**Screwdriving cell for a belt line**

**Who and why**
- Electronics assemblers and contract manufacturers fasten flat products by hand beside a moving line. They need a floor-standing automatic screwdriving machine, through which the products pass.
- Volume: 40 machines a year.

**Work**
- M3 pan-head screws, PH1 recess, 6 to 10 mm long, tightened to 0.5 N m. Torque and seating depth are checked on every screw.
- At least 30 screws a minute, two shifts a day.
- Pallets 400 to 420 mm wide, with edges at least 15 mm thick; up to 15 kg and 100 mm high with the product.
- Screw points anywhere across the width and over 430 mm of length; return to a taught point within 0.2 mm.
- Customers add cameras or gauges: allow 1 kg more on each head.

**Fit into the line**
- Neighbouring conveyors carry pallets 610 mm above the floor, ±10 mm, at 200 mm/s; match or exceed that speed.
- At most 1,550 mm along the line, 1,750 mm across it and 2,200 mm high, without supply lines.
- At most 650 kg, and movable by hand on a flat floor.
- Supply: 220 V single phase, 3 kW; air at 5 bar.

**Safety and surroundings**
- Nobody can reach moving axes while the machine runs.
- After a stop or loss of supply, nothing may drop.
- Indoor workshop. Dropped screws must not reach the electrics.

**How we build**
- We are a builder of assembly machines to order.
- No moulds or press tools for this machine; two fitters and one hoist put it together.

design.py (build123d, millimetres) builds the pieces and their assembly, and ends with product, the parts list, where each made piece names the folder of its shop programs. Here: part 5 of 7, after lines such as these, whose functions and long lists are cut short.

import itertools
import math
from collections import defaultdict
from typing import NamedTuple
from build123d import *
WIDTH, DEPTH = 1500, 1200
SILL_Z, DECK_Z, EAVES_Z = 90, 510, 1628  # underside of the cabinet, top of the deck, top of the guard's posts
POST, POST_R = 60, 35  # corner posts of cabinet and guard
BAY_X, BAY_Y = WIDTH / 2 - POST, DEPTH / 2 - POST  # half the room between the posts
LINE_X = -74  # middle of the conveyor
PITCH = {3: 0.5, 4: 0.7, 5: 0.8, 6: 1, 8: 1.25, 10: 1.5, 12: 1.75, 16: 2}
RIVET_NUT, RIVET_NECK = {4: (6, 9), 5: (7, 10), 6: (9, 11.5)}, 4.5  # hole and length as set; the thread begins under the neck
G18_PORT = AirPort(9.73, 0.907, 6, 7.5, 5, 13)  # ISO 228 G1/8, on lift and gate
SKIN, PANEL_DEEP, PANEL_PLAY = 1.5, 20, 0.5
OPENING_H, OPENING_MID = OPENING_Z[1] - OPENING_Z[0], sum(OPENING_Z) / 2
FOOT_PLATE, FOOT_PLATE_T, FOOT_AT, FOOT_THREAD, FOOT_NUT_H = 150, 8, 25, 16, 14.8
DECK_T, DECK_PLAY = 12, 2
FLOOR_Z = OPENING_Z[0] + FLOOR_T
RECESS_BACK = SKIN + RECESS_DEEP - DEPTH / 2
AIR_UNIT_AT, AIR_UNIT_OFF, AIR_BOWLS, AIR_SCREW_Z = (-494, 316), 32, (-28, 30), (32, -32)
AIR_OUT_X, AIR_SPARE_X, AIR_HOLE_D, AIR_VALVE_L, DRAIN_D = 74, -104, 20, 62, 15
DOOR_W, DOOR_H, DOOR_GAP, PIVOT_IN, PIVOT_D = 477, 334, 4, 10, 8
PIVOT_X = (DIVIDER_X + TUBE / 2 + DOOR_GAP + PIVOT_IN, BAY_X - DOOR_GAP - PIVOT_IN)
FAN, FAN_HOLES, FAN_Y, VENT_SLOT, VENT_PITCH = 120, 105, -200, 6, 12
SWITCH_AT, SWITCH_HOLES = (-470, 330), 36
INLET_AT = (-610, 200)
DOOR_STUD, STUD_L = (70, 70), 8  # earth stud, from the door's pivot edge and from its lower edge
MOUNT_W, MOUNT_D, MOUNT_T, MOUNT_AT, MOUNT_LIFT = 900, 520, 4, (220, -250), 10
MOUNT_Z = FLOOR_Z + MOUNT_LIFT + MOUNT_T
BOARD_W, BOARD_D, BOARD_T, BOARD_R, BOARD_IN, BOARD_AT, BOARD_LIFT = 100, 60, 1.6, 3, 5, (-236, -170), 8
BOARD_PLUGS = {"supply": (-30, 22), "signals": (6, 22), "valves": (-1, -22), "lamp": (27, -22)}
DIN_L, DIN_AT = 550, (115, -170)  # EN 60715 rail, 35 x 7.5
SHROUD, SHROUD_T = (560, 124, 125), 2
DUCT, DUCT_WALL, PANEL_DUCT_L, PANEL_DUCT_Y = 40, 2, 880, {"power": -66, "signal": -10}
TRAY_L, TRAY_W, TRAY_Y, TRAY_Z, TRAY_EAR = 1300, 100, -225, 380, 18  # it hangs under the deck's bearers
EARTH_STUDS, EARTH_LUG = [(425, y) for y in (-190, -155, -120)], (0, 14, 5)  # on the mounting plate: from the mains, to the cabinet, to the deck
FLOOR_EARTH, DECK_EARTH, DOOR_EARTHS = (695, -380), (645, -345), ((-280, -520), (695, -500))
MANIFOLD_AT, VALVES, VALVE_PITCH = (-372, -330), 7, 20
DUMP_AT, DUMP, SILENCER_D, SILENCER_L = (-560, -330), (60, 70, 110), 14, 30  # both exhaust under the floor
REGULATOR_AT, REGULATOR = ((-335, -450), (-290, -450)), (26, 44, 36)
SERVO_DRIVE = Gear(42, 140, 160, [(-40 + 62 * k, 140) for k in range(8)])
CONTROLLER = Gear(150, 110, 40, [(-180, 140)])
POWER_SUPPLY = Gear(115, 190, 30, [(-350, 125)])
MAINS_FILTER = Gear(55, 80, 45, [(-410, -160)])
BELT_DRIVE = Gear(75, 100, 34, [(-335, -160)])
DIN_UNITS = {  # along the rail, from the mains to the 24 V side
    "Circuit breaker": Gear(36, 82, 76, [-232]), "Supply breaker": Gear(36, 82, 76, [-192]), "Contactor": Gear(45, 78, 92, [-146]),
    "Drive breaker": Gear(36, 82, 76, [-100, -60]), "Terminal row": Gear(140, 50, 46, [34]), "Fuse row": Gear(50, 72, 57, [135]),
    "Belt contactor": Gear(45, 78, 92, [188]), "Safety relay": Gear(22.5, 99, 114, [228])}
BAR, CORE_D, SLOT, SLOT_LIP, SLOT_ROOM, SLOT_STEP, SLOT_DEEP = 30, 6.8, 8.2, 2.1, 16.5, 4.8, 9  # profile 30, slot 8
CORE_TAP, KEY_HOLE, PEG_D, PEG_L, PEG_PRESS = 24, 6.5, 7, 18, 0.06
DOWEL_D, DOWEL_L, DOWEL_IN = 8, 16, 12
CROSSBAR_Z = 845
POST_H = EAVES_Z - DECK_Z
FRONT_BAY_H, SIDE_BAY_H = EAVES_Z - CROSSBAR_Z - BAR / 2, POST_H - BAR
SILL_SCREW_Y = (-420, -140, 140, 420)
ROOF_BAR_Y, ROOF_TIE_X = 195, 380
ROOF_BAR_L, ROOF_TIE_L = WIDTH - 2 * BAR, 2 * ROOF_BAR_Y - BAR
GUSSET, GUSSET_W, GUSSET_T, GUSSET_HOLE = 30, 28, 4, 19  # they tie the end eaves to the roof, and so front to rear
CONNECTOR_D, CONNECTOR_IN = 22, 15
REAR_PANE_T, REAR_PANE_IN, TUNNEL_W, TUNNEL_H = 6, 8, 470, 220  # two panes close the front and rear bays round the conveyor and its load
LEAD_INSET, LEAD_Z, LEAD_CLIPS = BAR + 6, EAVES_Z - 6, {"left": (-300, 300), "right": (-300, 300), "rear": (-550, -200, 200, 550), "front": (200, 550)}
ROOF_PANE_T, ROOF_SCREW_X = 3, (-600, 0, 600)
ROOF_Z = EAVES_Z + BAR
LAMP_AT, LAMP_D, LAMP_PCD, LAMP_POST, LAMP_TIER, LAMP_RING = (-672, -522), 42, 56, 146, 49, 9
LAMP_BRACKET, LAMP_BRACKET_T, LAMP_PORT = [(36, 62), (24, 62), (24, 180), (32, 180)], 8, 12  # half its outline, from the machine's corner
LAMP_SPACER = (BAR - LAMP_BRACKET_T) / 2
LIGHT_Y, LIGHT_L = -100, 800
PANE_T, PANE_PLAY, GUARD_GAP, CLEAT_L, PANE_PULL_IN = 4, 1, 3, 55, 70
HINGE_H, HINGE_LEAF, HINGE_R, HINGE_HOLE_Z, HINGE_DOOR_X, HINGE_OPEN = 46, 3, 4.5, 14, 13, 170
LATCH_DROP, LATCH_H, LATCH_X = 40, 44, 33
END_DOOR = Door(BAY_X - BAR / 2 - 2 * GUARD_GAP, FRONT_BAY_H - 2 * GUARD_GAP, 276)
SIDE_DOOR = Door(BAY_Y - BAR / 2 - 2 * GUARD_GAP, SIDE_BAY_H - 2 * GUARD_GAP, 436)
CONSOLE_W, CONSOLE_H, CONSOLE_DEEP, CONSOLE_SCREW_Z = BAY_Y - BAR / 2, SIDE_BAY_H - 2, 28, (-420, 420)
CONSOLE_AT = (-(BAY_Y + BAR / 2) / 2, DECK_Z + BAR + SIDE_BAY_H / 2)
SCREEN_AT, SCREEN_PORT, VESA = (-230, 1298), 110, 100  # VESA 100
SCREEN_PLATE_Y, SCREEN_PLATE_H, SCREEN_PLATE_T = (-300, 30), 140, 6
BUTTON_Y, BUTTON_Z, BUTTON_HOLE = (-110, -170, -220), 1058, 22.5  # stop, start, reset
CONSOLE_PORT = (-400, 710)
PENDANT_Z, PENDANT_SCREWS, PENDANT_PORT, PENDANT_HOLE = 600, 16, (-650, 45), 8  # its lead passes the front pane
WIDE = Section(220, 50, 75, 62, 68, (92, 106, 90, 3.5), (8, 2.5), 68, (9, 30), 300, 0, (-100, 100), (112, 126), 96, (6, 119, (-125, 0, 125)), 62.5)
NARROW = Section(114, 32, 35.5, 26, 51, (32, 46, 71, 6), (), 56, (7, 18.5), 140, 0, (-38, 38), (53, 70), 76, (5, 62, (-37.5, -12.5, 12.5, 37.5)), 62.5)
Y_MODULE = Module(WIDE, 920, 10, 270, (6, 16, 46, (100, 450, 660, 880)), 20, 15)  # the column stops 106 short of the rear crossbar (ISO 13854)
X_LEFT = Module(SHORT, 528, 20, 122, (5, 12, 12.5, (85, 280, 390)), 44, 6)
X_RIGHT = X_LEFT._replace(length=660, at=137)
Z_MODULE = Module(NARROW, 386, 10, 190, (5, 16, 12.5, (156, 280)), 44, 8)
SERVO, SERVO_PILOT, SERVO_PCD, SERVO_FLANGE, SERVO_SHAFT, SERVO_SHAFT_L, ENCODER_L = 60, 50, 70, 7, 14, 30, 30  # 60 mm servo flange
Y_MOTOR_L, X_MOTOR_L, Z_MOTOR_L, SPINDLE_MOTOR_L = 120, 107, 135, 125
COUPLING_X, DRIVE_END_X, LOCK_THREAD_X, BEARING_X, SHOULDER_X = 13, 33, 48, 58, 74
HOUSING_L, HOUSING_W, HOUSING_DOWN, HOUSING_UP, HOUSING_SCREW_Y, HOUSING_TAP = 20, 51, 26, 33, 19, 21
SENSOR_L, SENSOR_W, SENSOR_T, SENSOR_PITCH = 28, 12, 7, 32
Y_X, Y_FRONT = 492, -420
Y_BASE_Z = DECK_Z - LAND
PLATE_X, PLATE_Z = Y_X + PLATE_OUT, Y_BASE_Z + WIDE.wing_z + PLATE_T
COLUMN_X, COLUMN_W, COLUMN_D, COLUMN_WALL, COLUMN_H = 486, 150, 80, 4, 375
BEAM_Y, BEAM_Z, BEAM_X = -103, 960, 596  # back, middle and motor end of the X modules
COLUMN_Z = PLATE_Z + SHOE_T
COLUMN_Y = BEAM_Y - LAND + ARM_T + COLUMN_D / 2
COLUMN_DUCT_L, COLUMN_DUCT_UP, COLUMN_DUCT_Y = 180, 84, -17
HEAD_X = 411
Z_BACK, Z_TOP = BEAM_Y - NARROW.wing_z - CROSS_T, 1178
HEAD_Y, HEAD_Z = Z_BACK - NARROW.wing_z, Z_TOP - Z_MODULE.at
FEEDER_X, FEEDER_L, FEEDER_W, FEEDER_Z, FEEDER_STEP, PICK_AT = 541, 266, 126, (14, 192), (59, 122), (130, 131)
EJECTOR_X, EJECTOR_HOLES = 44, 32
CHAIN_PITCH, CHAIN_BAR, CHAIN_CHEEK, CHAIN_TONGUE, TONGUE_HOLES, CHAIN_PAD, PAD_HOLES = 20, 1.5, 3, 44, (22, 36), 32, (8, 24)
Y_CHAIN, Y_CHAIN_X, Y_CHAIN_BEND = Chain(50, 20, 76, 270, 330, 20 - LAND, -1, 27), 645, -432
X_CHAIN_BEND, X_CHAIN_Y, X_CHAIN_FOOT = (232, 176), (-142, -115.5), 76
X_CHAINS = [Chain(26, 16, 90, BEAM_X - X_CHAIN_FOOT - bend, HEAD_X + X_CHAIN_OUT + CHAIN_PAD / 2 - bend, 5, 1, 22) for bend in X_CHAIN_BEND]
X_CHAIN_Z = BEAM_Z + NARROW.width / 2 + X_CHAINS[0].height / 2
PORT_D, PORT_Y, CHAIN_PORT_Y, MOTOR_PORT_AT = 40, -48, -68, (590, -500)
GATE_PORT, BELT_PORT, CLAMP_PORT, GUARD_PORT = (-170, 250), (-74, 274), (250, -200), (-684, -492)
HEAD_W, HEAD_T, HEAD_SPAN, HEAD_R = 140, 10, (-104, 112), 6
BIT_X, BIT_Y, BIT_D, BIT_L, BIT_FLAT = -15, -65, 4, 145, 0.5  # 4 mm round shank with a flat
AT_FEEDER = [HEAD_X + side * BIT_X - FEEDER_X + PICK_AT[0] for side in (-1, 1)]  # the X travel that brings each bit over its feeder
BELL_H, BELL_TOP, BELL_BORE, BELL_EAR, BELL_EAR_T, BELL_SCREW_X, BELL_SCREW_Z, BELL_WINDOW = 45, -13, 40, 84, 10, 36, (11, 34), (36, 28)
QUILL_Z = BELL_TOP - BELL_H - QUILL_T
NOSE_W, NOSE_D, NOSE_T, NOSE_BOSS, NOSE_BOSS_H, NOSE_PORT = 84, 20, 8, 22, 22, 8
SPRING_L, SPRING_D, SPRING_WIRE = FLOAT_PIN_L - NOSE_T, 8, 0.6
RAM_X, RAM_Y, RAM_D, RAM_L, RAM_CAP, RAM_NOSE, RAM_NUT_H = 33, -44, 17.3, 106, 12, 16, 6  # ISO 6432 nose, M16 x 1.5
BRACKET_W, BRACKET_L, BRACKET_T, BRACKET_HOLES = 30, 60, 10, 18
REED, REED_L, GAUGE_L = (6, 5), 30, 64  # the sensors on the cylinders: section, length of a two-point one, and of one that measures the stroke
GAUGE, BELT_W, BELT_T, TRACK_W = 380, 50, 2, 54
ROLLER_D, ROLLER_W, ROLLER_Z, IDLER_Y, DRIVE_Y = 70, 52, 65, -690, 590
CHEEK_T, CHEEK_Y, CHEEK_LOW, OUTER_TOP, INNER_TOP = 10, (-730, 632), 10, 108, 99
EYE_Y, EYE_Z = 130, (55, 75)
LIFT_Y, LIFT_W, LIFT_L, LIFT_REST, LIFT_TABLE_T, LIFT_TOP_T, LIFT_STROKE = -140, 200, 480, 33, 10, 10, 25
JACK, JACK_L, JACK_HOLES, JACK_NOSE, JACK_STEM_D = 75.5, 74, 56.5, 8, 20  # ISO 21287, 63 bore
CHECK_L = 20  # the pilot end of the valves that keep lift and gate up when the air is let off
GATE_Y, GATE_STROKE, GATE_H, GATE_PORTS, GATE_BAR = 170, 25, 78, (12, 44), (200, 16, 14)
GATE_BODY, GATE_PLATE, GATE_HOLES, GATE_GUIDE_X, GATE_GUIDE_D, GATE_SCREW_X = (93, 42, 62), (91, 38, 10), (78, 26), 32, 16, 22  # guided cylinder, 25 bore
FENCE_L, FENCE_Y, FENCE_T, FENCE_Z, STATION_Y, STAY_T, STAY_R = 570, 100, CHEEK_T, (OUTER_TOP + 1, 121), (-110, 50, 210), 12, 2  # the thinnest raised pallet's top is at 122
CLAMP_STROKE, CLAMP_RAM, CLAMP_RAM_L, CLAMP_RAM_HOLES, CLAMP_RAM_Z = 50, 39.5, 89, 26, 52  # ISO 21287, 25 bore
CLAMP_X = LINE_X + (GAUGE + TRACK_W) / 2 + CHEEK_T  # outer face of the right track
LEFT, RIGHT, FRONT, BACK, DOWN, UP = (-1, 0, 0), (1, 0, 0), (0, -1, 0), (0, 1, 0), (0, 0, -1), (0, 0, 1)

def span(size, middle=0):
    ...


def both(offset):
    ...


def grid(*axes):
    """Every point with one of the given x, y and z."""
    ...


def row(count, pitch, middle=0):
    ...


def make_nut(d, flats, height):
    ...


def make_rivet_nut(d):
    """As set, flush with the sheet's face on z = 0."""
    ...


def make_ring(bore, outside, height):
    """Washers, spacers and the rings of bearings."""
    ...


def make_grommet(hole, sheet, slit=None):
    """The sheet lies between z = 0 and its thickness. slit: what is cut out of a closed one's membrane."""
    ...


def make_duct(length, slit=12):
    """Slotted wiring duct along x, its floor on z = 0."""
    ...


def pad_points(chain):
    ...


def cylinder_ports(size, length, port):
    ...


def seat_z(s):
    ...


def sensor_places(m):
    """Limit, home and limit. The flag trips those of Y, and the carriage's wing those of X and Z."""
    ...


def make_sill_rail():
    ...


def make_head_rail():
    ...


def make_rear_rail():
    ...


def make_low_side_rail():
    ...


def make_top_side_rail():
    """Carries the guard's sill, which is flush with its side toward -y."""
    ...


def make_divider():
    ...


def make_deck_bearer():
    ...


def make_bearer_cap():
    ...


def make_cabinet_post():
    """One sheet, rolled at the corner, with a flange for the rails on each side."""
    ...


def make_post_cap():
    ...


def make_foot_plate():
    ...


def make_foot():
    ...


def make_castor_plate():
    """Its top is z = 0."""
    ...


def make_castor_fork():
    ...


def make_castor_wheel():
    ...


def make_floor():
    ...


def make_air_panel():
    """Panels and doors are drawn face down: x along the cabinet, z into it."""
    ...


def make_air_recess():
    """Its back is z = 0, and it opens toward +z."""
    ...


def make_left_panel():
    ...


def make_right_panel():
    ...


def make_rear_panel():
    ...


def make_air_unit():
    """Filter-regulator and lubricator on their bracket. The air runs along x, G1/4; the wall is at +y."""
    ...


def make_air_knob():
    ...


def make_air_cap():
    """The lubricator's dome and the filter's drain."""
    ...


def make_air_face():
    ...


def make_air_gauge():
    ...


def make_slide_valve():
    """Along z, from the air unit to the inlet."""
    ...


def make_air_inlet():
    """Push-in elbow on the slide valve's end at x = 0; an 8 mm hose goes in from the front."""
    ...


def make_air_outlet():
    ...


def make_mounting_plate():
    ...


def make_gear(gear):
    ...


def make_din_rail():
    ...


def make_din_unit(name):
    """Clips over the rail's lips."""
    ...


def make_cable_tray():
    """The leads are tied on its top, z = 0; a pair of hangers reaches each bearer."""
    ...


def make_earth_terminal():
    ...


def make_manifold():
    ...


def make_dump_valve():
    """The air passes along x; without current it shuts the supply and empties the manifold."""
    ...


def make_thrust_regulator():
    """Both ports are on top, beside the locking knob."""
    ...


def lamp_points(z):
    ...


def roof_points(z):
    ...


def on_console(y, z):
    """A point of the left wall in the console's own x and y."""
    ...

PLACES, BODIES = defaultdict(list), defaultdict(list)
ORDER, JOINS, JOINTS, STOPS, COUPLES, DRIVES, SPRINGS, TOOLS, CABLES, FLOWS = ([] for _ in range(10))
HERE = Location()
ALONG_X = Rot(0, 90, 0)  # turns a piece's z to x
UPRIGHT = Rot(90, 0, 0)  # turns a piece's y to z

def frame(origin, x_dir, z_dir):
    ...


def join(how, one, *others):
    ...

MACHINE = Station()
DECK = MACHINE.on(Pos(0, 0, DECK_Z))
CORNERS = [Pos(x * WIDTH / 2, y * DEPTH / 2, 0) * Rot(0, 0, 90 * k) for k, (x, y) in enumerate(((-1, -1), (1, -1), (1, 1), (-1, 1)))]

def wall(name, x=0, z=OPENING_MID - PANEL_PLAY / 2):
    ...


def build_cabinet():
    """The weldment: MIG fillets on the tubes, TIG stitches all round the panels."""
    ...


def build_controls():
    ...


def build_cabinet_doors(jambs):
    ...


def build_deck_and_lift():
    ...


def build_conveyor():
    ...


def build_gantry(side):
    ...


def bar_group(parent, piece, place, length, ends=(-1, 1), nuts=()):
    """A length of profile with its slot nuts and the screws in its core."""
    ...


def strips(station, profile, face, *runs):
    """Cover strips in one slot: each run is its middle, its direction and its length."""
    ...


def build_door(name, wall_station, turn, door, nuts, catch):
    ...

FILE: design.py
def build_guard():
    m, mullions, bars = MACHINE, {}, {}
    sides = {"right": (0, WIDTH), "rear": (90, DEPTH), "left": (180, WIDTH), "front": (270, DEPTH)}
    lying = lambda name, z, inset=BAR / 2: Rot(0, 0, sides[name][0]) * Pos(sides[name][1] / 2 - inset, 0, z) * UPRIGHT

    def frame_bar(name, piece, z, length, mullion, height):
        group, bars[name] = bar_group(m, piece, lying(name, z), length, ())
        upright, mullions[name] = bar_group(group, mullion, Pos(0, (BAR + height) / 2, 0) * Rot(-90, 0, 0), height, [-1])
        join("press", upright.fit("Dowel", Pos(0, 0, height / 2 - DOWEL_IN), UP, 20), mullions[name])
        group.bring(upright, UP, length / 2 + BAR)
        for side in (-1, 1):
            group.buttons(8, 20, [(0, 0, side * (length / 2 + SLOT_LIP))], (0, 0, -side))
        return group

    for name in ("left", "right"):
        group = frame_bar(name, "Guard sill", DECK_Z + BAR / 2, 2 * BAY_Y, "Side mullion", SIDE_BAY_H)
        m.bring(group, UP, 40)
        group.on(steps=ORDER).screws(6, 35, grid(0, BAR / 2 - SLOT_DEEP, SILL_SCREW_Y), FRONT)
    posts = [m.fit(("Left hand post", "Right hand post")[k % 2], c * Pos(0, 0, DECK_Z), UP, 60) for k, c in enumerate(CORNERS)]
    for (x, y), post in zip(((-1, -1), (1, -1), (1, 1), (-1, 1)), posts):
        strip = frame((x * BAY_X, y * (DEPTH - BAR) / 2, (DECK_Z + CROSSBAR_Z - BAR / 2) / 2), UP, (-x, 0, 0))
        join("snap", m.fit("Pane gasket", strip, (-x, 0, 0), 10), post)
    for piece, y in (("Front pane", -1), ("Rear pane", 1)):
        m.fit(piece, Pos(0, (y * (DEPTH - BAR) + REAR_PANE_T) / 2, DECK_Z) * UPRIGHT, UP, POST_H + 10)
    for name in ("front", "rear"):
        m.bring(frame_bar(name, "Crossbar", CROSSBAR_Z, 2 * BAY_X, "End mullion", FRONT_BAY_H), UP, FRONT_BAY_H + 2 * BAR)
    nuts, roof_steps, rest = [], [], []

    roof, mid = m.aside(), EAVES_Z + BAR / 2
    roof_bar = lambda y: bar_group(roof, "Roof bar", Pos(0, y, mid) * ALONG_X, ROOF_BAR_L, nuts=[((-BAR / 2, 0, x), LEFT) for x in ROOF_SCREW_X])
    long_bars, eaves = [], {}
    for y in (-ROOF_BAR_Y, 0, ROOF_BAR_Y, -2 * ROOF_BAR_Y, 2 * ROOF_BAR_Y):
        if abs(y) == ROOF_BAR_Y:
            group, name = roof_bar(y)
            long_bars.append(name)
            roof.bring(group, RIGHT, ROOF_BAR_L)
            continue
        for x in both(ROOF_TIE_X):
            place = Pos(x, y, mid) * Rot(0, 0, 180 * (y > 0)) * UPRIGHT
            if y:
                out = -math.copysign(1, x * y)
                nuts_at = [((0, BAR / 2, BAY_Y - 20 - abs(y)), BACK), ((out * BAR / 2, 0, ROOF_TIE_L / 2 - GUSSET_HOLE), (out, 0, 0))]
                group, name = bar_group(roof, "Outer roof tie", place, ROOF_TIE_L, [-1], nuts_at)
                join("press", group.fit("Dowel", Pos(0, 0, ROOF_TIE_L / 2 - DOWEL_IN), UP, 20), name)
            else:
                group, _ = bar_group(roof, "Roof tie", place, ROOF_TIE_L, nuts=[((0, -BAR / 2, -LIGHT_Y), FRONT)])
            roof.bring(group, (math.copysign(1, x), 0, 0), ROOF_BAR_L / 2 - ROOF_TIE_X + BAR)
    for name in ("front", "rear"):
        eaves[name] = roof.fit("End eaves", lying(name, EAVES_Z, BAR), RIGHT, 2 * BAY_X)
    for x, y in grid((-1, 1), (-1, 1)):
        nook = roof.on(frame((x * (ROOF_TIE_X + BAR / 2), y * (DEPTH / 2 - BAR), mid), (x, 0, 0), (0, 0, -x * y)))
        nook.fit("Slot nut", frame((GUSSET_HOLE, 0, 0), RIGHT, BACK), RIGHT, BAY_X - ROOF_TIE_X)
        nook.fit("Roof gusset", HERE, UP, BAR)
        nook.buttons(5, 10, [(GUSSET_HOLE, GUSSET_T, 0)], FRONT)
        nook.buttons(5, 10, [(GUSSET_T, GUSSET_HOLE, 0)], LEFT)
    roof.fit("Lamp bracket", Pos(0, 0, mid - LAMP_BRACKET_T / 2), BACK, 20)
    for name in ("left", "right"):
        eaves[name] = roof.fit("Side eaves", lying(name, EAVES_Z, BAR), BACK, 2 * BAY_Y)
    for k, c in enumerate(CORNERS):
        corner = roof.fit(("Left hand roof corner", "Right hand roof corner")[k % 2], c * Pos(0, 0, EAVES_Z), RIGHT if k in (1, 2) else LEFT, POST + PEG_L)
        join("press", corner, posts[k], eaves["front" if k < 2 else "rear"])
    m.on(steps=roof_steps).bring(roof, UP, 40)

    m = m.on(steps=rest)
    m.fit("Light bar", Pos(0, LIGHT_Y, EAVES_Z), DOWN, 30)
    m.buttons(5, 10, grid(both(ROOF_TIE_X), LIGHT_Y, EAVES_Z - 3), UP)
    m.fit("Lamp spacer", [Pos(*p) for p in lamp_points(ROOF_Z - LAMP_SPACER)], UP, 20)
    m.fit("Roof pane", Pos(0, 0, ROOF_Z), UP, 20)
    m.fit("Pane washer", [Pos(*p) for p in roof_points(ROOF_Z + ROOF_PANE_T)], UP, 10)
    m.buttons(5, 12, roof_points(ROOF_Z + ROOF_PANE_T + 1), DOWN)
    lamp = m.on(Pos(*LAMP_AT, ROOF_Z + ROOF_PANE_T))
    parts, z = lamp.add("Lamp post"), LAMP_POST
    for colour in ("Green", "Amber", "Red"):
        parts += lamp.add("Lamp ring", Pos(0, 0, z)) + lamp.add(f"{colour} lamp", Pos(0, 0, z + LAMP_RING))
        z += LAMP_RING + LAMP_TIER
    lamp.put(parts + lamp.add("Lamp ring", Pos(0, 0, z)), UP, 20)
    m.screws(4, 25, lamp_points(ROOF_Z + ROOF_PANE_T + 4), DOWN)

    # cover strips, broken where hinges and the pendant sit
    cell = POST - BAR / 2
    between = lambda *levels: [((a + b) / 2, b - a) for a, b in zip(levels[::2], levels[1::2])]
    hinged = lambda door: between(DECK_Z, *(EAVES_Z - GUARD_GAP - door.height / 2 + z + dz for z in both(door.hinge_z) for dz in span(HINGE_H)), EAVES_Z)
    for k, c in enumerate(CORNERS):
        end, flank = hinged(END_DOOR), hinged(SIDE_DOOR) if k else between(EAVES_Z - 1000, EAVES_Z)
        for swap, outer in ((1, (end, flank)[k % 2]), (-1, (flank, end)[k % 2])):
            xy = lambda x, y, z=0: (*(x, y)[::swap], z)
            strips(m.on(c), posts[k], xy(0, -1), *((xy(cell, 0, z), UP, length) for z, length in outer))
            strips(m.on(c), posts[k], xy(0, 1), (xy(cell, BAR, DECK_Z + POST_H / 2), UP, POST_H))
    for name in sides:
        side, ends = wall(name, 0, 0).on(steps=rest), name in ("front", "rear")
        height, z, length = (FRONT_BAY_H, CROSSBAR_Z, 2 * BAY_X) if ends else (SIDE_BAY_H, DECK_Z + BAR / 2, 2 * BAY_Y)
        strips(side, mullions[name], DOWN, ((0, height / 2 - EAVES_Z, 0), BACK, height))
        strips(side, bars[name], DOWN, ((0, -z, 0), RIGHT, length))
        strips(side, bars[name], UP, ((0, -z, BAR), RIGHT, length))
        if name == "right":
            strips(side, mullions[name], UP, ((0, -DECK_Z - BAR - 500, BAR), BACK, 1000))
    for profile, y in zip((*long_bars, eaves["rear"]), (-ROOF_BAR_Y, ROOF_BAR_Y, (DEPTH - BAR) / 2)):
        outside = ROOF_TIE_X + BAR / 2 + (0 if profile in long_bars else GUSSET)
        runs = between(-BAY_X, -outside, BAR / 2 - ROOF_TIE_X, ROOF_TIE_X - BAR / 2, outside, BAY_X)
        strips(m, profile, FRONT, *(((x, y - BAR / 2, mid), RIGHT, length) for x, length in runs))
        if profile in long_bars:
            for x in span(ROOF_BAR_L - 2 * CONNECTOR_IN):
                join("snap", m.fit("Connector cap", frame((x, y - BAR / 2, mid), RIGHT, FRONT), FRONT, 10, [(0, 0, -150), (math.copysign(150, x), 0, 0)]), profile)
    for name, places in LEAD_CLIPS.items():
        join("glue", eaves[name], *wall(name, 0, EAVES_Z).on(steps=rest).fit("Lead clip", [Pos(x, 0, BAR) for x in places], UP, 10, [(0, 150, 0), (0, 0, -150)]))  # self-adhesive

    # console in the left wall
    console = m.on(frame((BAR - WIDTH / 2, *CONSOLE_AT), BACK, LEFT))
    console.fit("Console panel", HERE, UP, 50)
    for side in (-1, 1):
        console.on(steps=nuts).fit("Slot nut", [frame((side * CONSOLE_W / 2, y, BAR / 2), BACK, (-side, 0, 0)) for y in CONSOLE_SCREW_Z], FRONT, POST_H)
        console.buttons(5, 8, grid(side * (CONSOLE_W / 2 - SKIN), CONSOLE_SCREW_Z, BAR / 2), (side, 0, 0))
    plate = m.on(Pos(BAR - WIDTH / 2, 0, SCREEN_AT[1]))
    plate.on(steps=nuts).fit("Slot nut", [frame((0, 0, z), UP, RIGHT) for z in span(VESA)], UP, POST_H)
    by_the_door = [(0, 360, 0), (-120, 0, 0)]
    plate.fit("Screen plate", HERE, RIGHT, 20, by_the_door)
    plate.screws(5, 12, grid(SCREEN_PLATE_T, 0, span(VESA)), LEFT, then=by_the_door)
    console.fit("Touch screen", Pos(*on_console(*SCREEN_AT), SKIN), UP, 50)
    plate.screws(4, 16, grid(SCREEN_PLATE_T, span(VESA, SCREEN_AT[0]), span(VESA)), LEFT, travel=30, then=by_the_door)
    for name, y in zip(("Emergency stop", "Start button", "Reset button"), BUTTON_Y):
        console.fit(name, Pos(*on_console(y, BUTTON_Z), SKIN), UP, 50)
        console.fit("Button nut", Pos(*on_console(y, BUTTON_Z), -3), DOWN, 45)
    console.fit("Grommet 20", [Pos(*on_console(*CONSOLE_PORT), 0), Pos(*on_console(SCREEN_AT[0], SCREEN_AT[1] - SCREEN_PORT), 0)], UP, 10)
    hook = m.on(frame((-WIDTH / 2, cell - DEPTH / 2, PENDANT_Z), BACK, LEFT))
    hook.on(steps=nuts).fit("Slot nut", [frame((0, y, 0), BACK, UP) for y in both(PENDANT_SCREWS)], FRONT, POST_H)
    hook.fit("Pendant holder", HERE, UP, 20)
    hook.buttons(5, 10, grid(0, both(PENDANT_SCREWS), 3), DOWN)
    hook.fit("Pendant", HERE, UP, 20)

    for name in sides:
        door = END_DOOR if name in ("front", "rear") else SIDE_DOOR
        latch = wall(name, 0, EAVES_Z - LATCH_DROP).on(Pos(0, 0, BAR), steps=rest)
        latch.on(steps=nuts).fit("Slot nut", [frame((0, y, 0), BACK, UP) for y in both(12)], FRONT, POST_H)
        catch = latch.fit("Single catch" if name == "left" else "Double catch", HERE, UP, 20, [(-150, 0, 0), (0, 0, -120)])
        latch.buttons(5, 10, grid(0, both(12), 4), DOWN, [(-150, 0, 0), (0, 0, -120)])
        for turn in (0, 180)[:1 if name == "left" else 2]:
            build_door(f"{name} door {1 + turn // 180}", wall(name, 0, EAVES_Z - GUARD_GAP - door.height / 2).on(steps=rest), turn, door, nuts, catch)
    height = lambda step: min(PLACES["Slot nut"][int(n.rpartition("-")[2]) - 1].position.Z for n in step["put"])
    ORDER.extend(sorted(nuts, key=height) + roof_steps + rest)


# ---------------------------------------------------------------- cables and air tubes
CABLE, TUBING, EARTH = "black rubber", "white plastic", "#6fb52c plastic"
LOOM = {  # what passes the Y chain: diameter, and its place across and over the middle of the loom
    "z": (4.5, -7.2, -3.8), "z encoder": (4.5, -2.4, -3.8), "spindle": (4.5, 2.4, -3.8), "spindle encoder": (4.5, 7.2, -3.8), "brake": (3, 0, 0),
    "down": (4, -7.5, 3.8), "up": (4, -2.8, 3.8), "vacuum": (4, 1.9, 3.8), "head sensors": (4.5, 7, 3.8),
    "x": (4.5, 12.5, -2.5), "x encoder": (4.5, 12.5, 2.5), "x sensors": (3, -12, -3), "feeder": (4, -12.5, 2.5)}
IN_SLIT = grid(both(2.7), both(2.7))  # four places in a grommet
DUCT_LANES = {name: itertools.cycle([(MOUNT_AT[1] + y + dy, MOUNT_Z + z) for z in row(5, 6.5, DUCT / 2) for dy in row(5, 6.5)]) for name, y in PANEL_DUCT_Y.items()}
TRAY_LANES = iter([(y, TRAY_Z + z) for z in row(6, 5.5, 18) for y in row(13, 5.5, TRAY_Y - 10)])


def cable(d, finish, *stretches):
    """Each stretch is a list of (body, point, direction); points that nearly coincide count once."""
    through = []
    for body, point, way in itertools.chain(*stretches):
        if not through or (Vector(point) - Vector(through[-1][1])).length > 2:
            through.append([body, [round(v, 2) for v in Vector(point)], [round(v, 3) for v in Vector(way).normalized()]])
    CABLES.append({"d": d, "finish": finish, "through": through})


def bent(radius, *corners, body="frame"):
    """A stretch from corner to corner, with bends of one radius."""
    corners = [Vector(c) for c in corners]
    ways = [(b - a).normalized() for a, b in zip(corners, corners[1:])]
    points = [(body, corners[0], ways[0])]
    for corner, before, after in zip(corners[1:], ways, ways[1:]):
        cut = radius * math.tan(math.radians(before.get_angle(after)) / 2)
        points += [(body, corner - before * cut, before), (body, corner + after * cut, after)]
    return [*points, (body, corners[-1], ways[-1])]


def arch(d, start, end, z):
    """Up from one socket, across, and down into another."""
    return bent(3 * d, start, (*start[:2], z), (*end[:2], z), end)


def to_lane(d, point, lane):
    """The corners from a socket, over the duct's wall and down to a lane in it."""
    top = max(point[2] + 3 * d + 3, lane[1] + 6 * d + 3, MOUNT_Z + DUCT + d + 3)
    return [point, (*point[:2], top), (point[0], lane[0], top), (point[0], *lane)]


def panel_lead(d, duct, start, end):
    """From socket to socket by way of a duct, or over it where they face each other."""
    lane, corners = next(DUCT_LANES[duct]), 4 if abs(end[0] - start[0]) >= 6 * d else 3
    cable(d, CABLE, bent(3 * d, *to_lane(d, start, lane)[:corners], *reversed(to_lane(d, end, lane)[:corners])))


def by_tray(d, source, x, y):
    """The corners from a socket up to the tray, along it, and off it to the place x, y under the deck."""
    (lane, z), (x0, y0, z0) = next(TRAY_LANES), source
    corners = [source]
    if abs(y0 - MOUNT_AT[1] - DIN_AT[1]) < SHROUD[1] / 2 and abs(x0 - MOUNT_AT[0] - DIN_AT[0]) < SHROUD[0] / 2:  # out from under the shroud
        corners += [(x0, y0, z0 + 3 * d + 3), (x0, y0 := MOUNT_AT[1] + DIN_AT[1] + SHROUD[1] / 2 + 4 * d, z0 + 3 * d + 3)]
    corners.append((x0, y0, z))
    if abs(x - x0) > 6 * d:
        corners += [(x0, lane, z), (x, lane, z)][:2 if abs(y - lane) > 6 * d else 1]
    return [*corners, (x, y, z)]


def strand(name, side, path):
    """One cable of the loom, whose path is (body, point, direction, across) on the right gantry."""
    _, u, v = LOOM[name]
    flip = lambda p: (side * p.X, p.Y, p.Z)
    points = []
    for body, point, way, across in path:
        way = Vector(way).normalized()
        over = way.cross(Vector(across)).normalized()
        points.append((body, flip(Vector(point) + over.cross(way) * u + over * v), flip(way)))
    return points


def socket(gear, x=0, k=0):
    place = gear.places[k]
    return MOUNT_AT[0] + place[0] + x, MOUNT_AT[1] + place[1] + 12 - gear.depth / 2, MOUNT_Z + gear.height - 6


def terminal(name, x=0, side=1, k=0):
    """On the side of the ducts, or (-1) of the doors."""
    _, depth, height, places = DIN_UNITS[name]
    return MOUNT_AT[0] + DIN_AT[0] + places[k] + x, MOUNT_AT[1] + DIN_AT[1] + side * (depth / 2 - 8), MOUNT_Z + (0.7 if depth > 60 else 1) * height


def board_plug(name):
    return MOUNT_AT[0] + BOARD_AT[0] + BOARD_PLUGS[name][0], MOUNT_AT[1] + BOARD_AT[1] + BOARD_PLUGS[name][1], MOUNT_Z + BOARD_LIFT + BOARD_T + 7.8


def valve(k, port):
    return row(VALVES, VALVE_PITCH, MANIFOLD_AT[0])[k], MANIFOLD_AT[1] + (-16, 2)[port], FLOOR_Z + 57


def regulator(k, port):
    return REGULATOR_AT[k][0], REGULATOR_AT[k][1] + both(REGULATOR[1] / 2 - 6)[port], FLOOR_Z + REGULATOR[2]


def in_port(port, k):
    return port[0] + IN_SLIT[k][0], port[1] + IN_SLIT[k][1]


def sensor_chain(body, points):
    """One lead from each sensor of a module to the next."""
    for a, b in zip(points, points[1:]):
        way = (Vector(b) - Vector(a)).normalized()
        cable(3, CABLE, bent(0, Vector(a) + way * SENSOR_L / 2, Vector(b) - way * SENSOR_L / 2, body=body))


def wire_cabinet():
    switch_x, rear, (switch_y, switch_z) = 60 - WIDTH / 2, DEPTH / 2, SWITCH_AT
    gland = (INLET_AT[0], rear, INLET_AT[1])
    cable(12, CABLE, bent(45, (gland[0], rear + 330, 6), (gland[0], rear + 110, 6), (gland[0], rear + 110, gland[2]), (gland[0], 300, gland[2]),
                          (gland[0], switch_y, switch_z - 12), (switch_x, switch_y, switch_z - 12)))
    mains, to_cabinet, to_deck = (tuple(Vector(*MOUNT_AT, MOUNT_Z) + Vector(stud) + Vector(EARTH_LUG)) for stud in EARTH_STUDS)
    for d, finish, step, end in ((8, CABLE, 12, terminal("Circuit breaker", -8)), (4, EARTH, 19, mains)):
        lane, z, x = next(DUCT_LANES["power"]), switch_z + step, MOUNT_AT[0] - MOUNT_W / 2 - 2 * step
        cable(d, finish, bent(3 * d, (switch_x, switch_y, z), (switch_x + 40, switch_y, z), (switch_x + 40, switch_y + 70, z), (x, switch_y + 70, z), (x, lane[0], z), (x, *lane),
                              *reversed(to_lane(d, end, lane))))
    lug = lambda at: tuple(Vector(*at, FLOOR_Z) + Vector(EARTH_LUG))
    cable(4, EARTH, arch(4, to_cabinet, lug(FLOOR_EARTH), 200))
    cable(4, EARTH, bent(0, to_deck, (DECK_EARTH[0], DECK_EARTH[1] + EARTH_LUG[1], DECK_Z - DECK_T - EARTH_LUG[2])))
    for k, side in enumerate((1, -1)):
        stud, end = (PIVOT_X[k] + side * (DOOR_STUD[0] - PIVOT_IN), SKIN + 1 + EARTH_LUG[2] - DEPTH / 2, OPENING_MID - DOOR_H / 2 + DOOR_STUD[1] - EARTH_LUG[1]), lug(DOOR_EARTHS[k])
        cable(4, EARTH, [(("left", "right")[k] + " cabinet door", stud, BACK), ("frame", (PIVOT_X[k] + side * 30, end[1] - 25, stud[2] + 60), BACK), ("frame", end, DOWN)])  # the arch pays out the swing

    # 220 V, and the 24 V that is switched or fused
    for d, start, end in ((8, terminal("Circuit breaker", 8), socket(MAINS_FILTER, -14)), (8, socket(MAINS_FILTER, 14), terminal("Contactor", 8)),
                          (6, socket(MAINS_FILTER), terminal("Supply breaker", -8)), (6, terminal("Supply breaker", 8), socket(POWER_SUPPLY, 35)),
                          (6, terminal("Drive breaker"), terminal("Terminal row", -60)), (6, terminal("Drive breaker", k=1), terminal("Terminal row", 4)),
                          (6, socket(POWER_SUPPLY, 15), terminal("Fuse row", -21)), (5, terminal("Belt contactor", 14), socket(BELT_DRIVE, 22)),
                          *((6, terminal("Terminal row", 15 * k - 52), socket(SERVO_DRIVE, -6, k)) for k in range(len(SERVO_DRIVE.places)))):
        panel_lead(d, "power", start, end)
    for d, start, end, rise in ((8, terminal("Contactor", -14, -1), terminal("Drive breaker", 0, -1), 116), (8, terminal("Contactor", -6, -1), terminal("Drive breaker", 0, -1, 1), 104),
                                (5, terminal("Fuse row", 21, -1), terminal("Belt contactor", 0, -1), 90), (3, terminal("Fuse row", 15, -1), terminal("Safety relay", -6, -1), 104),
                                (3, terminal("Safety relay", 6, -1), terminal("Belt contactor", 14, -1), 94)):
        cable(d, CABLE, arch(d, start, end, MOUNT_Z + rise))
    for d, start, end in ((4, terminal("Fuse row", -15), socket(CONTROLLER, -64)), (4, terminal("Fuse row", -9), board_plug("supply")),
                          (3, terminal("Safety relay", -9), terminal("Contactor", -14)), (3, terminal("Safety relay", -5), socket(CONTROLLER, 60)),
                          (4, socket(CONTROLLER, 64), board_plug("signals")), (4, socket(CONTROLLER, -56), socket(BELT_DRIVE)), (4, socket(CONTROLLER, 56), socket(SERVO_DRIVE, -12))):
        panel_lead(d, "signal", start, end)
    for k in range(1, len(SERVO_DRIVE.places)):
        cable(3, CABLE, arch(3, socket(SERVO_DRIVE, 13, k - 1), socket(SERVO_DRIVE, -12, k), 322))
    lane, end = next(DUCT_LANES["signal"]), (MANIFOLD_AT[0] + VALVES * VALVE_PITCH / 2 - 1, MANIFOLD_AT[1] + 45, FLOOR_Z + 35)
    cable(5, CABLE, bent(15, *to_lane(5, board_plug("valves"), lane), (end[0] + 60, *lane), (end[0] + 25, *end[1:]), end))
    fan = (WIDTH / 2 - SKIN - 25, FAN_Y - 45, OPENING_MID + 45)
    cable(3, CABLE, bent(9, *by_tray(3, terminal("Fuse row", -3), fan[0] - 30, fan[1]), (fan[0] - 30, *fan[1:]), fan))
    for source, x in ((terminal("Safety relay", -1), -15), (socket(CONTROLLER, 52), 15)):  # the dump valve's coils, and its monitor
        end = (DUMP_AT[0] + x, DUMP_AT[1], FLOOR_Z + DUMP[2])
        cable(4, CABLE, bent(12, *by_tray(4, source, *end[:2]), end))

    # air
    x, z, low, blue = AIR_UNIT_AT[0] + AIR_OUT_X, AIR_UNIT_AT[1], FLOOR_Z + 9, "#2f7fd0 plastic"
    inlet, outlet = ((at, DUMP_AT[1], low) for at in span(DUMP[0], DUMP_AT[0]))
    cable(8, blue, bent(28, (x, RECESS_BACK - SKIN - AIR_UNIT_OFF + 24, z), (x, -440, z), (inlet[0] - 60, -440, 240), (inlet[0] - 60, *inlet[1:]), inlet))
    cable(8, blue, bent(0, outlet, (MANIFOLD_AT[0] - VALVES * VALVE_PITCH / 2 - 16, MANIFOLD_AT[1], low)))
    for k in (0, 1):
        cable(4, TUBING, arch(4, valve(6 * k, 0), regulator(k, 1), 225))


def wire_line():
    def rise(d, finish, source, port, *corners):
        """From its socket by the tray, up at the port, and on to its part."""
        cable(d, finish, bent(3 * d, *by_tray(d, source, *port), (*port, corners[0][2]), *corners))

    lift_y, gate_y, clamp_y = LIFT_Y - JACK / 2, GATE_Y + GATE_BODY[1] / 2, STATION_Y[0] - CLAMP_RAM / 2
    low, high = (DECK_Z - DECK_T - JACK_L + z for _, _, z in cylinder_ports(JACK, JACK_L, G18_PORT))
    for port in (0, 1):
        at, z = in_port(GATE_PORT, 2 * port + 1), DECK_Z + GATE_PORTS[port]
        rise(4, TUBING, valve(2, port), at, (at[0], gate_y + 10, z), (LINE_X - 18, gate_y + 10, z))
        rise(4, TUBING, valve(3, port), (LINE_X + 45 + 8 * port, lift_y - 10), (LINE_X + 18, lift_y - 10, (low, high)[port]))
        x = CLAMP_X + (6, CLAMP_RAM_L - 6)[port]
        rise(4, CABLE, valve(4, port), in_port(CLAMP_PORT, 2 * port + 1), (x, clamp_y - 10, DECK_Z + 16), (x, clamp_y - 10, DECK_Z + CLAMP_RAM_Z - 18))
    y = lift_y - 16 - CHECK_L
    cable(4, TUBING, bent(12, (LINE_X, y, low), (LINE_X, y - 16, low), (LINE_X + 30, y - 16, high), (LINE_X + 30, lift_y - 12, high)))  # the check valve's pilot
    y, (low, high) = gate_y + 16 + CHECK_L, (DECK_Z + z for z in GATE_PORTS)
    cable(4, TUBING, bent(12, (LINE_X, y, low), (LINE_X, y + 16, low), (LINE_X - 30, y + 16, high), (LINE_X - 30, gate_y + 12, high)))  # and that of the gate's
    x, y = LINE_X - (GAUGE - TRACK_W) / 2 + CHEEK_T + 5.5, EYE_Y + 9
    rise(4, CABLE, socket(CONTROLLER, -48), in_port(GATE_PORT, 0), (x, y, DECK_Z + 20), (x, y, DECK_Z + EYE_Z[0] - 5))
    rise(7, CABLE, socket(BELT_DRIVE, -20), BELT_PORT, (LINE_X, DRIVE_Y - 150, DECK_Z + 30))

    # the cylinders' sensors
    x, y = LINE_X + GATE_GUIDE_X / 2, gate_y + REED[1] / 2
    rise(3, CABLE, socket(CONTROLLER, -52), in_port(GATE_PORT, 2), (x, y + 30, DECK_Z + 5), (x, y, DECK_Z + 5), (x, y, DECK_Z + (GATE_BODY[2] - REED_L) / 2))
    x, y, z = CLAMP_X + (CLAMP_RAM_L + REED_L) / 2, clamp_y - REED[1] / 2, DECK_Z + CLAMP_RAM_Z + CLAMP_RAM / 4
    rise(3, CABLE, socket(CONTROLLER, -44), in_port(CLAMP_PORT, 0), (x + 10, y - 30, DECK_Z + 24), (x + 10, y - 30, z), (x + 10, y, z), (x, y, z))
    end = (LINE_X - JACK / 3, lift_y - REED[1] / 2, DECK_Z - DECK_T - (JACK_L + REED_L) / 2)
    cable(3, CABLE, bent(9, *by_tray(3, socket(CONTROLLER, -36), *end[:2]), end))


def wire_guard():
    wall_x, top = BAR - WIDTH / 2, EAVES_Z - LATCH_DROP
    screen, lamp_z = (SCREEN_AT[0], SCREEN_AT[1] - SCREEN_PORT), ROOF_Z + ROOF_PANE_T
    button = lambda k: (BUTTON_Z - 30 - 5 * k, [(wall_x + 28, BUTTON_Y[k], BUTTON_Z - 30 - 5 * k), (wall_x + 28, BUTTON_Y[k], BUTTON_Z - 11)])
    side, end, catch = WIDTH / 2 - LEAD_INSET, DEPTH / 2 - LEAD_INSET, top + LATCH_H / 2  # the leads run along the eaves, from switch to switch
    runs = [(5, board_plug("lamp"), top - 80, [(*LAMP_AT, top), (*LAMP_AT, lamp_z)]),
            (4, terminal("Fuse row", 3), LEAD_Z, [(-side, GUARD_PORT[1] + 40, LEAD_Z), (-side, LIGHT_Y, LEAD_Z), (-460, LIGHT_Y, top + 22), (20 - ROOF_TIE_X, LIGHT_Y, top + 22)]),
            (4, terminal("Safety relay", 3), LEAD_Z, [(-side, GUARD_PORT[1] + 60, LEAD_Z), (-side, 4, LEAD_Z), (-side - 3, 4, catch)]),
            (4, terminal("Safety relay", 7), *button(0)), (4, socket(CONTROLLER, -40), *button(1)), (4, terminal("Safety relay", 10), *button(2)),
            (5, socket(CONTROLLER, -32), screen[1], [(wall_x + 30, *screen), (wall_x - SKIN - 12, *screen)])]
    for k, (d, source, z, corners) in enumerate(runs):
        x, y = (at + 6 * (k < 6) * turn(math.radians(60 * k)) for at, turn in zip(GUARD_PORT, (math.cos, math.sin)))
        cable(d, CABLE, bent(3 * d, *by_tray(d, source, x, y), (x, y, z), *corners))
    for (x0, y0), corner, (x1, y1) in (((-side, 33), (-side, end), (-33, end)), ((33, end), (side, end), (side, 33)), ((side, -33), (side, -end), (33, -end))):
        onto = lambda x, y: (x + math.copysign(3, x) * (abs(x) == side), y + math.copysign(3, y) * (abs(y) == end), catch)
        cable(4, CABLE, bent(12, onto(x0, y0), (x0, y0, LEAD_Z), (*corner, LEAD_Z), (x1, y1, LEAD_Z), onto(x1, y1)))
    x, y, port = -WIDTH / 2 - 23, POST + 20 - DEPTH / 2, in_port((-MOTOR_PORT_AT[0], MOTOR_PORT_AT[1]), 0)
    front, source = -DEPTH / 2 - 25, socket(CONTROLLER, -24)
    cable(5, CABLE, [("frame", (x, y, PENDANT_Z - 152), DOWN), ("frame", (x + 12, front + 30, 310), (-0.2, -0.3, -1)), ("frame", (-802, front, 160), DOWN),
                     ("frame", (-722, front - 15, 36), RIGHT), ("frame", (-636, front, 130), UP), ("frame", (-722, front, 410), UP),
                     ("frame", (-672, front + 12, 535), (0.5, 0.5, 0.7)), *[("frame", (PENDANT_PORT[0], inset - DEPTH / 2, DECK_Z + PENDANT_PORT[1]), BACK) for inset in (8, 28)]],
          bent(15, (*port, DECK_Z + 10), *reversed(by_tray(5, source, *port))))

def wire_gantry(side):
    word, k = ("left", 0) if side < 0 else ("right", 1)
    sled, cross, driver, nose = (f"{word} {name}" for name in ("y", "x", "driver", "nose"))
    drive_at = lambda axis, x=5: socket(SERVO_DRIVE, x, 4 * k + ("y", "x", "z", "spindle").index(axis))
    port = (side * MOTOR_PORT_AT[0], MOTOR_PORT_AT[1])

    # Y motor and sensors
    plug_y, plug_z = Y_FRONT - Y_MOTOR_L + ENCODER_L / 2, Y_BASE_Z + WIDE.screw_z
    for x, place, step in ((1, 2, -6), (7, 3, 6)):
        up = in_port(port, place)
        cable(4.5, CABLE, bent(18, *by_tray(6, drive_at("y", x), *up), (*up, plug_z + step), (side * (Y_X + SERVO / 2 + 32), plug_y, plug_z + step),
                               (side * (Y_X + SERVO / 2 + 8), plug_y, plug_z + step)))
    sensors = [(side * (Y_X - (WIDE.width + SENSOR_T) / 2), Y_FRONT + y, Y_BASE_Z + Y_MODULE.sensor_z) for y in sensor_places(Y_MODULE)]
    up, (x, y, z) = in_port(port, 1), sensors[0]
    cable(3, CABLE, bent(9, *by_tray(3, socket(CONTROLLER, 32 * k - 16), *up), (*up, DECK_Z + 10), (x + side * 40, Y_FRONT - 25, DECK_Z + 5), (x, Y_FRONT - 25, z), (x, y - SENSOR_L / 2, z)))
    sensor_chain("frame", sensors)

    # the loom: through the deck, the Y chain, the carriage plate, the column's duct and the X chain
    x, low, high = Y_CHAIN_X, DECK_Z + Y_CHAIN.thick / 2, DECK_Z + Y_CHAIN.height - Y_CHAIN.thick / 2
    y_chain = [("frame", (x, CHAIN_PORT_Y, DECK_Z - DECK_T), UP), ("frame", (x, CHAIN_PORT_Y - 30, low + 9), FRONT), ("frame", (x, Y_CHAIN_BEND + Y_CHAIN.fixed, low), FRONT),
               ("frame", (x, Y_CHAIN_BEND, low), FRONT), ("frame", (x, Y_CHAIN_BEND - (high - low) / 2, (low + high) / 2), UP), ("frame", (x, Y_CHAIN_BEND, high), BACK),
               (sled, (x, Y_CHAIN_BEND + 2 * Y_CHAIN.lap, high), BACK), (sled, (x, PORT_Y - 34, high), BACK), (sled, (x, PORT_Y, high + 34), UP), (sled, (x, PORT_Y, PLATE_Z), UP)]
    y_chain = [(*point, RIGHT) for point in y_chain]
    duct_x, duct_y, duct_z = COLUMN_X + (COLUMN_W + DUCT) / 2, COLUMN_Y + COLUMN_DUCT_Y, COLUMN_Z + COLUMN_DUCT_UP
    duct = [(sled, (duct_x, duct_y, z), UP, RIGHT) for z in (duct_z, duct_z + COLUMN_DUCT_L)]
    links, bend, y = X_CHAINS[k], X_CHAIN_BEND[k], X_CHAIN_Y[k]
    low, high = span(links.height - links.thick, X_CHAIN_Z)
    x_chain = [(sled, (duct_x + 52, duct_y + 4, low - 34), (0.2, -0.3, 1), RIGHT), (sled, (duct_x + 28, y + 8, low + 10), (-0.9, -0.45, 0), FRONT),
               *((body, point, way, FRONT) for body, point, way in (
                   (sled, (bend + links.fixed + 22, y, low + 2.6), LEFT), (sled, (bend + links.fixed - 5, y, low), LEFT), (sled, (bend + 2 * links.lap, y, low), LEFT),
                   (cross, (bend, y, low), LEFT), (cross, (bend - (high - low) / 2, y, X_CHAIN_Z), UP), (cross, (bend, y, high), RIGHT),
                   (cross, (bend + links.moving, y, high), RIGHT), (cross, (bend + links.moving + 40, y, high + 40), UP)))]

    def loom(name, finish, source, path, *tail):
        d, points = LOOM[name][0], strand(name, side, path)
        cable(d, finish, bent(3 * d, *by_tray(d, source, *points[0][1][:2]), points[0][1]), points, *tail)
        return points[-1][1]

    to_head, hx = y_chain + duct + x_chain, side * HEAD_X
    ends = {name: strand(name, side, path)[-1][1] for path, names in ((y_chain, ["feeder"]), (y_chain + duct, ["x sensors"])) for name in names}
    x, y, z = ends["feeder"]
    end = (side * (FEEDER_X + FEEDER_L / 2), HEAD_Y + BIT_Y + FEEDER_W / 4, z + 60)
    loom("feeder", CABLE, socket(CONTROLLER, 32 * k - 8), y_chain,
         bent(12, (x, y, z), (x, y, z + 16), (end[0] + side * 24, end[1] + 40, z + 16), (end[0] + side * 24, *end[1:]), end, body=sled))
    plug = (side * (BEAM_X + X_MOTOR_L - ENCODER_L / 2), BEAM_Y - NARROW.screw_z + SERVO / 2 + 8, BEAM_Z)
    for name, x, step in (("x", 1, -5), ("x encoder", 7, 5)):
        loom(name, CABLE, drive_at("x", x), y_chain + duct, [(sled, (plug[0] - side * 40, plug[1] + 55, plug[2] - 8 + step), (side, 0, 0.3)), (sled, (*plug[:2], plug[2] + step), FRONT)])
    sensors = [(side * (BEAM_X - x), BEAM_Y - X_LEFT.sensor_z, BEAM_Z - (NARROW.width + SENSOR_T) / 2) for x in sensor_places((X_LEFT, X_RIGHT)[k])]
    (x, y, z), first, outside = ends["x sensors"], sensors[0], side * (BEAM_X + 22)
    loom("x sensors", CABLE, socket(CONTROLLER, 32 * k), y_chain + duct,
         bent(12, (x, y, z), (x, y, z + 16), (outside, y, z + 16), (outside, *first[1:]), (first[0] + side * SENSOR_L / 2, *first[1:]), body=sled))
    sensor_chain(sled, sensors)

    # the head
    plug = (hx, Z_BACK - NARROW.screw_z + SERVO / 2 + 8, Z_TOP + Z_MOTOR_L - ENCODER_L / 2)
    for name, x, step in (("z", 1, -7), ("z encoder", 7, 0), ("brake", 10, 7)):
        loom(name, CABLE, drive_at("z", x), to_head, [(cross, (hx + side * 15 + step, plug[1] + 50, plug[2] - 35), UP), (cross, (hx + step, *plug[1:]), FRONT)])
    plug = (hx + BIT_X - SERVO / 2 - 8, HEAD_Y + BIT_Y, HEAD_Z + BELL_TOP + SPINDLE_MOTOR_L - ENCODER_L / 2)
    for name, x, step in (("spindle", 1, -5), ("spindle encoder", 7, 5)):
        end = (driver, (*plug[:2], plug[2] - step), RIGHT)
        if side < 0:
            loop = [(cross, (hx - 22, Z_BACK + 50, Z_TOP + 50), UP), (cross, (hx - 62, Z_BACK + 10, Z_TOP + 100 + step), (-0.7, -0.7, 0)),
                    (cross, (hx - 112 - step, Z_BACK - 60, Z_TOP + 10), (-0.2, -0.3, -1)), (driver, (hx - 150 - step, plug[1] + 30, plug[2] + 15), (0, -0.3, -1)),
                    (driver, (hx - 110, plug[1], plug[2] - 24 - step), RIGHT), end]
        else:
            loop = [(cross, (hx + 50, X_CHAIN_Y[k] - 12, Z_TOP + 50), UP), (cross, (hx - 35, Z_BACK + 20, Z_TOP + 103 + step), (-1, -0.4, 0)),
                    (cross, (hx - 152 - step, Z_BACK - 60, Z_TOP + 10), (0, -0.3, -1)), (driver, (hx - 115 - step, plug[1] + 8, plug[2] + 22 - step), (0.8, -0.3, -0.8)), end]
        loom(name, CABLE, drive_at("spindle", x), to_head, loop)
    x, y, ram = hx + RAM_X + 19, HEAD_Y + RAM_Y, HEAD_Z + HEAD_SPAN[1] + BRACKET_T + 18
    z_body = f"{word} z"
    for name, port, z, reach in (("down", 0, ram + RAM_L - RAM_CAP / 2, 0), ("up", 1, ram + RAM_CAP / 2, 1)):
        if side < 0:
            loop = [(cross, (hx - 20, Z_BACK + 25, Z_TOP + 140), (0.3, -0.1, 1)), (z_body, (hx + 22 + 6 * reach, Z_BACK - 45, Z_TOP + 196 - 10 * reach), (0.4, -1, 0)),
                    (z_body, (x + 16 * reach, y + 16 * reach, Z_TOP + 95), DOWN)]
        else:
            loop = [(cross, (hx + 135 + 6 * reach, Z_BACK + 5, Z_TOP + 40), (0.1, -0.3, 1)), (z_body, (hx + 92, y + 40, Z_TOP + 125 - 6 * reach), (-0.6, -1, 0)),
                    (z_body, (x + 16 * reach, y + 16 * reach, Z_TOP + 80), DOWN)]
        loom(name, TUBING, (regulator(k, 0), valve(6 * k, 1))[port], to_head, loop, [(z_body, (x, y, z), DOWN)])
    x, y, z = hx - NARROW.width / 2, Z_BACK - Z_MODULE.sensor_z + 4, Z_TOP - EJECTOR_X
    for name, finish, source, out in (("vacuum", TUBING, valve(1 + 4 * k, 0), 32), ("head sensors", CABLE, socket(CONTROLLER, 32 * k + 8), 16)):
        across = [(cross, (hx + 10, Z_BACK + 45, z + 55), LEFT)] if side > 0 else []
        loom(name, finish, source, to_head, across, [(cross, (x - out + 6, y + 34, z + 50), FRONT), (cross, (x - out, y, z + 11), DOWN)])
    gauge = (hx + RAM_X, HEAD_Y + RAM_Y + (RAM_D + REED[1]) / 2, HEAD_Z + HEAD_SPAN[1] + BRACKET_T + (RAM_L + GAUGE_L) / 2)
    cable(3, CABLE, [(z_body, gauge, UP), (z_body, (hx - 25, gauge[1] + 8, gauge[2] + 75), LEFT), (cross, (x - 26, y - 30, z + 70), (-0.2, 0.4, -1)), (cross, (x - 24, y - 3, z + 11), DOWN)])
    sensors = [(x - SENSOR_T / 2, Z_BACK - Z_MODULE.sensor_z, Z_TOP - d) for d in sensor_places(Z_MODULE)]
    cable(3, CABLE, [(cross, (x - 12, y - 4, z - 11), DOWN), (cross, (*sensors[0][:2], sensors[0][2] + SENSOR_L / 2), (0.3, 0, -1))])
    sensor_chain(cross, sensors)
    port = (hx + BIT_X - 18, HEAD_Y + BIT_Y - NOSE_D / 2 - 10, HEAD_Z + QUILL_Z - SPRING_L - NOSE_T - NOSE_PORT)
    cable(4, TUBING, [(cross, (x - 46, y, z), LEFT), (cross, (x - 76, y - 4, z + 40), UP), (z_body, (x - 72, y - 46, z + 95), FRONT),  # the arch pays out the strokes
                      (z_body, (x - 56, y - 88, z + 25), (0.1, -0.1, -1)), (driver, (hx - 88, port[1] + 16, HEAD_Z), (0.1, -0.1, -1)),
                      (nose, (hx - 78, port[1], port[2] + 40), DOWN), (nose, port, RIGHT)])


def lay_cables():
    wire_cabinet()
    wire_line()
    wire_guard()
    wire_gantry(-1)
    wire_gantry(1)


STEEL, SHEET, ALU, PROFILE = "mild steel S235", "steel DC01", "aluminium 6061-T6", "aluminium 6063-T6"
PAINT, SILVER, BLACK = "#cbd5d7 paint", "aluminium", "black plastic"


def made(folder, material, finish, **more):
    return {"folder": folder, "material": material, "finish": finish, **more}


def bought(name, material=None, finish=None, grams=None, threads=None, **more):
    known = {"material": material, "finish": finish, "grams": grams, "threads": threads}
    return {"bought": name, **{key: value for key, value in known.items() if value}, **more}


def thread(d, points, way, depth, pitch=None, male=False):
    return [{"male": male, "d": d, "pitch": pitch or PITCH[d], "from": list(p), "to": [a + depth * w for a, w in zip(p, way)]} for p in points]


def cylinder_threads(size, length, pitch, d, port):
    return (thread(d, grid(span(pitch), span(pitch), 0), UP, 2 * d + 2) + thread(d, grid(span(pitch), span(pitch), length), DOWN, 2 * d + 2)
            + thread(port.d, cylinder_ports(size, length, port), BACK, port.deep, port.pitch))


def rivet_thread(d):
    return thread(d, [(0, 0, -RIVET_NECK)], DOWN, RIVET_NUT[d][1] - RIVET_NECK)


def chain_threads(chain):
    return thread(4, pad_points(chain), DOWN, chain.pad + CHAIN_BAR)


def fits(size, radius, heights):
    return {"general": "ISO 2768-mK", "features": [{"at": [radius, 0, z], "size": size, "ra": 0.8} for z in heights]}


def seats(s):
    """A base's rail seats and the pad of its bearing housing, from its underside."""
    faces = grid(BEARING_X, both(s.rib_y + 1), seat_z(s)) + [(BEARING_X, 0, s.screw_z - HOUSING_DOWN)]
    return {"general": "ISO 2768-mK", "datums": [[BEARING_X, s.rail_y, 0]], "features": [{"at": list(at), "place": 0.03, "ra": 1.6} for at in faces]}


def pinned(word):
    """The joints from the deck to one head. Each is squared, and its dowel holes are then reamed through both pieces."""
    plate, base, cross = f"{word} carriage plate", f"{word} X base", f"{word} cross plate"
    return [["Wide carriage", plate], [plate, "Pedestal shoe"], [f"{word} pedestal arm", base], ["Short carriage", cross], [cross, "Z base"], [base, "Bearing housing"]]


def copies(piece, shape):
    return [place * shape for place in PLACES[piece]]


def screw_cycle(*moves):
    """The heads go to their places, go down to pick a screw or to drive one, and rise."""
    steps, turns = [], {"left": 0, "right": 0}
    for y, *places in moves:
        down = {}
        for word, x, feeder in zip(turns, places, AT_FEEDER):
            turns[word] += 4 * (x != feeder)
            down |= {f"{word} z": 13} if x == feeder else {f"{word} z": 70, f"{word} driver": 45, f"{word} spindle": 360 * turns[word]}
        steps += [{"move": {"left x": places[0], "right x": places[1], "left y": y, "right y": y}, "seconds": 0.9}, {"move": down, "seconds": 0.4},
                  {"move": {f"{word} {joint}": 0 for word in turns for joint in ("z", "driver")}, "seconds": 0.3}]
    return steps


if __name__ == "__main__":
    jamb, cabinet_posts = build_cabinet()
    build_controls()
    build_cabinet_doors((jamb, cabinet_posts[1]))
    build_deck_and_lift()
    build_conveyor()
    build_gantry(-1)
    build_gantry(1)
    build_guard()
    lay_cables()

    assembly = Compound(children=[
        *copies("Foot plate", make_foot_plate()),  # Foot plate
        *copies("Cabinet post", make_cabinet_post()),  # Cabinet post
        *copies("Sill rail", make_sill_rail()),  # Sill rail
        *copies("Low side rail", make_low_side_rail()),  # Low side rail
        *copies("Rear rail", make_rear_rail()),  # Rear rail
        *copies("Divider", make_divider()),  # Divider
        *copies("Floor", make_floor()),  # Floor
        *copies("Head rail", make_head_rail()),  # Head rail
        *copies("Top side rail", make_top_side_rail()),  # Top side rail
        *copies("Post cap", make_post_cap()),  # Post cap
        *copies("Deck bearer", make_deck_bearer()),  # Deck bearer
        *copies("Bearer cap", make_bearer_cap()),  # Bearer cap
        *copies("Air panel", make_air_panel()),  # Air panel
        *copies("Air recess", make_air_recess()),  # Air recess
        *copies("Right panel", make_right_panel()),  # Right panel
        *copies("Rear panel", make_rear_panel()),  # Rear panel
        *copies("Left panel", make_left_panel()),  # Left panel
        *copies("Rivet nut M4", make_rivet_nut(4)),  # Rivet nut M4
        *copies("Rivet nut M5", make_rivet_nut(5)),  # Rivet nut M5
        *copies("Rivet nut M6", make_rivet_nut(6)),  # Rivet nut M6
        *copies("Levelling foot", make_foot()),  # Levelling foot
        *copies("Nut M16", make_nut(FOOT_THREAD, 24, FOOT_NUT_H)),  # Nut M16
        *copies("Castor plate", make_castor_plate()),  # Castor plate
        *copies("Castor fork", make_castor_fork()),  # Castor fork
        *copies("Castor wheel", make_castor_wheel()),  # Castor wheel
        *copies("Grommet 20", make_grommet(AIR_HOLE_D, SKIN)),  # Grommet 20
        *copies("Air unit", make_air_unit()),  # Air unit
        *copies("Air unit knob", make_air_knob()),  # Air unit knob
        *copies("Air unit cap", make_air_cap()),  # Air unit cap
        *copies("Air unit face", make_air_face()),  # Air unit face
        *copies("Air unit gauge", make_air_gauge()),  # Air unit gauge
        *copies("Air unit valve", make_slide_valve()),  # Air unit valve
        *copies("Air unit inlet", make_air_inlet()),  # Air unit inlet
        *copies("Air unit outlet", make_air_outlet()),  # Air unit outlet
        *copies("Nut M5", make_nut(5, 8, 4.7)),  # Nut M5
        *copies("Cable tray", make_cable_tray()),  # Cable tray
        *copies("Valve manifold", make_manifold()),  # Valve manifold
        *copies("Dump valve", make_dump_valve()),  # Dump valve
        *copies("Thrust regulator", make_thrust_regulator()),  # Thrust regulator
        *copies("Earth terminal", make_earth_terminal()),  # Earth terminal
        *copies("Spacer 4x10", make_ring(4.3, 10, MOUNT_LIFT)),  # Spacer 4x10
        *copies("Mounting plate", make_mounting_plate()),  # Mounting plate
        *copies("Servo drive", make_gear(SERVO_DRIVE)),  # Servo drive
        *copies("Motion controller", make_gear(CONTROLLER)),  # Motion controller
        *copies("Power supply", make_gear(POWER_SUPPLY)),  # Power supply
        *copies("Mains filter", make_gear(MAINS_FILTER)),  # Mains filter
        *copies("Belt drive", make_gear(BELT_DRIVE)),  # Belt drive
        *copies("Panel duct", make_duct(PANEL_DUCT_L, DUCT - 2 * DUCT_WALL)),  # Panel duct
        *copies("DIN rail", make_din_rail()),  # DIN rail
        *copies("Circuit breaker", make_din_unit("Circuit breaker")),  # Circuit breaker
        *copies("Supply breaker", make_din_unit("Supply breaker")),  # Supply breaker
        *copies("Contactor", make_din_unit("Contactor")),  # Contactor
        *copies("Drive breaker", make_din_unit("Drive breaker")),  # Drive breaker
        *copies("Safety relay", make_din_unit("Safety relay")),  # Safety relay
        *copies("Terminal row", make_din_unit("Terminal row")),  # Terminal row
        *copies("Fuse row", make_din_unit("Fuse row")),  # Fuse row
        *copies("Belt contactor", make_din_unit("Belt contactor")),  # Belt contactor
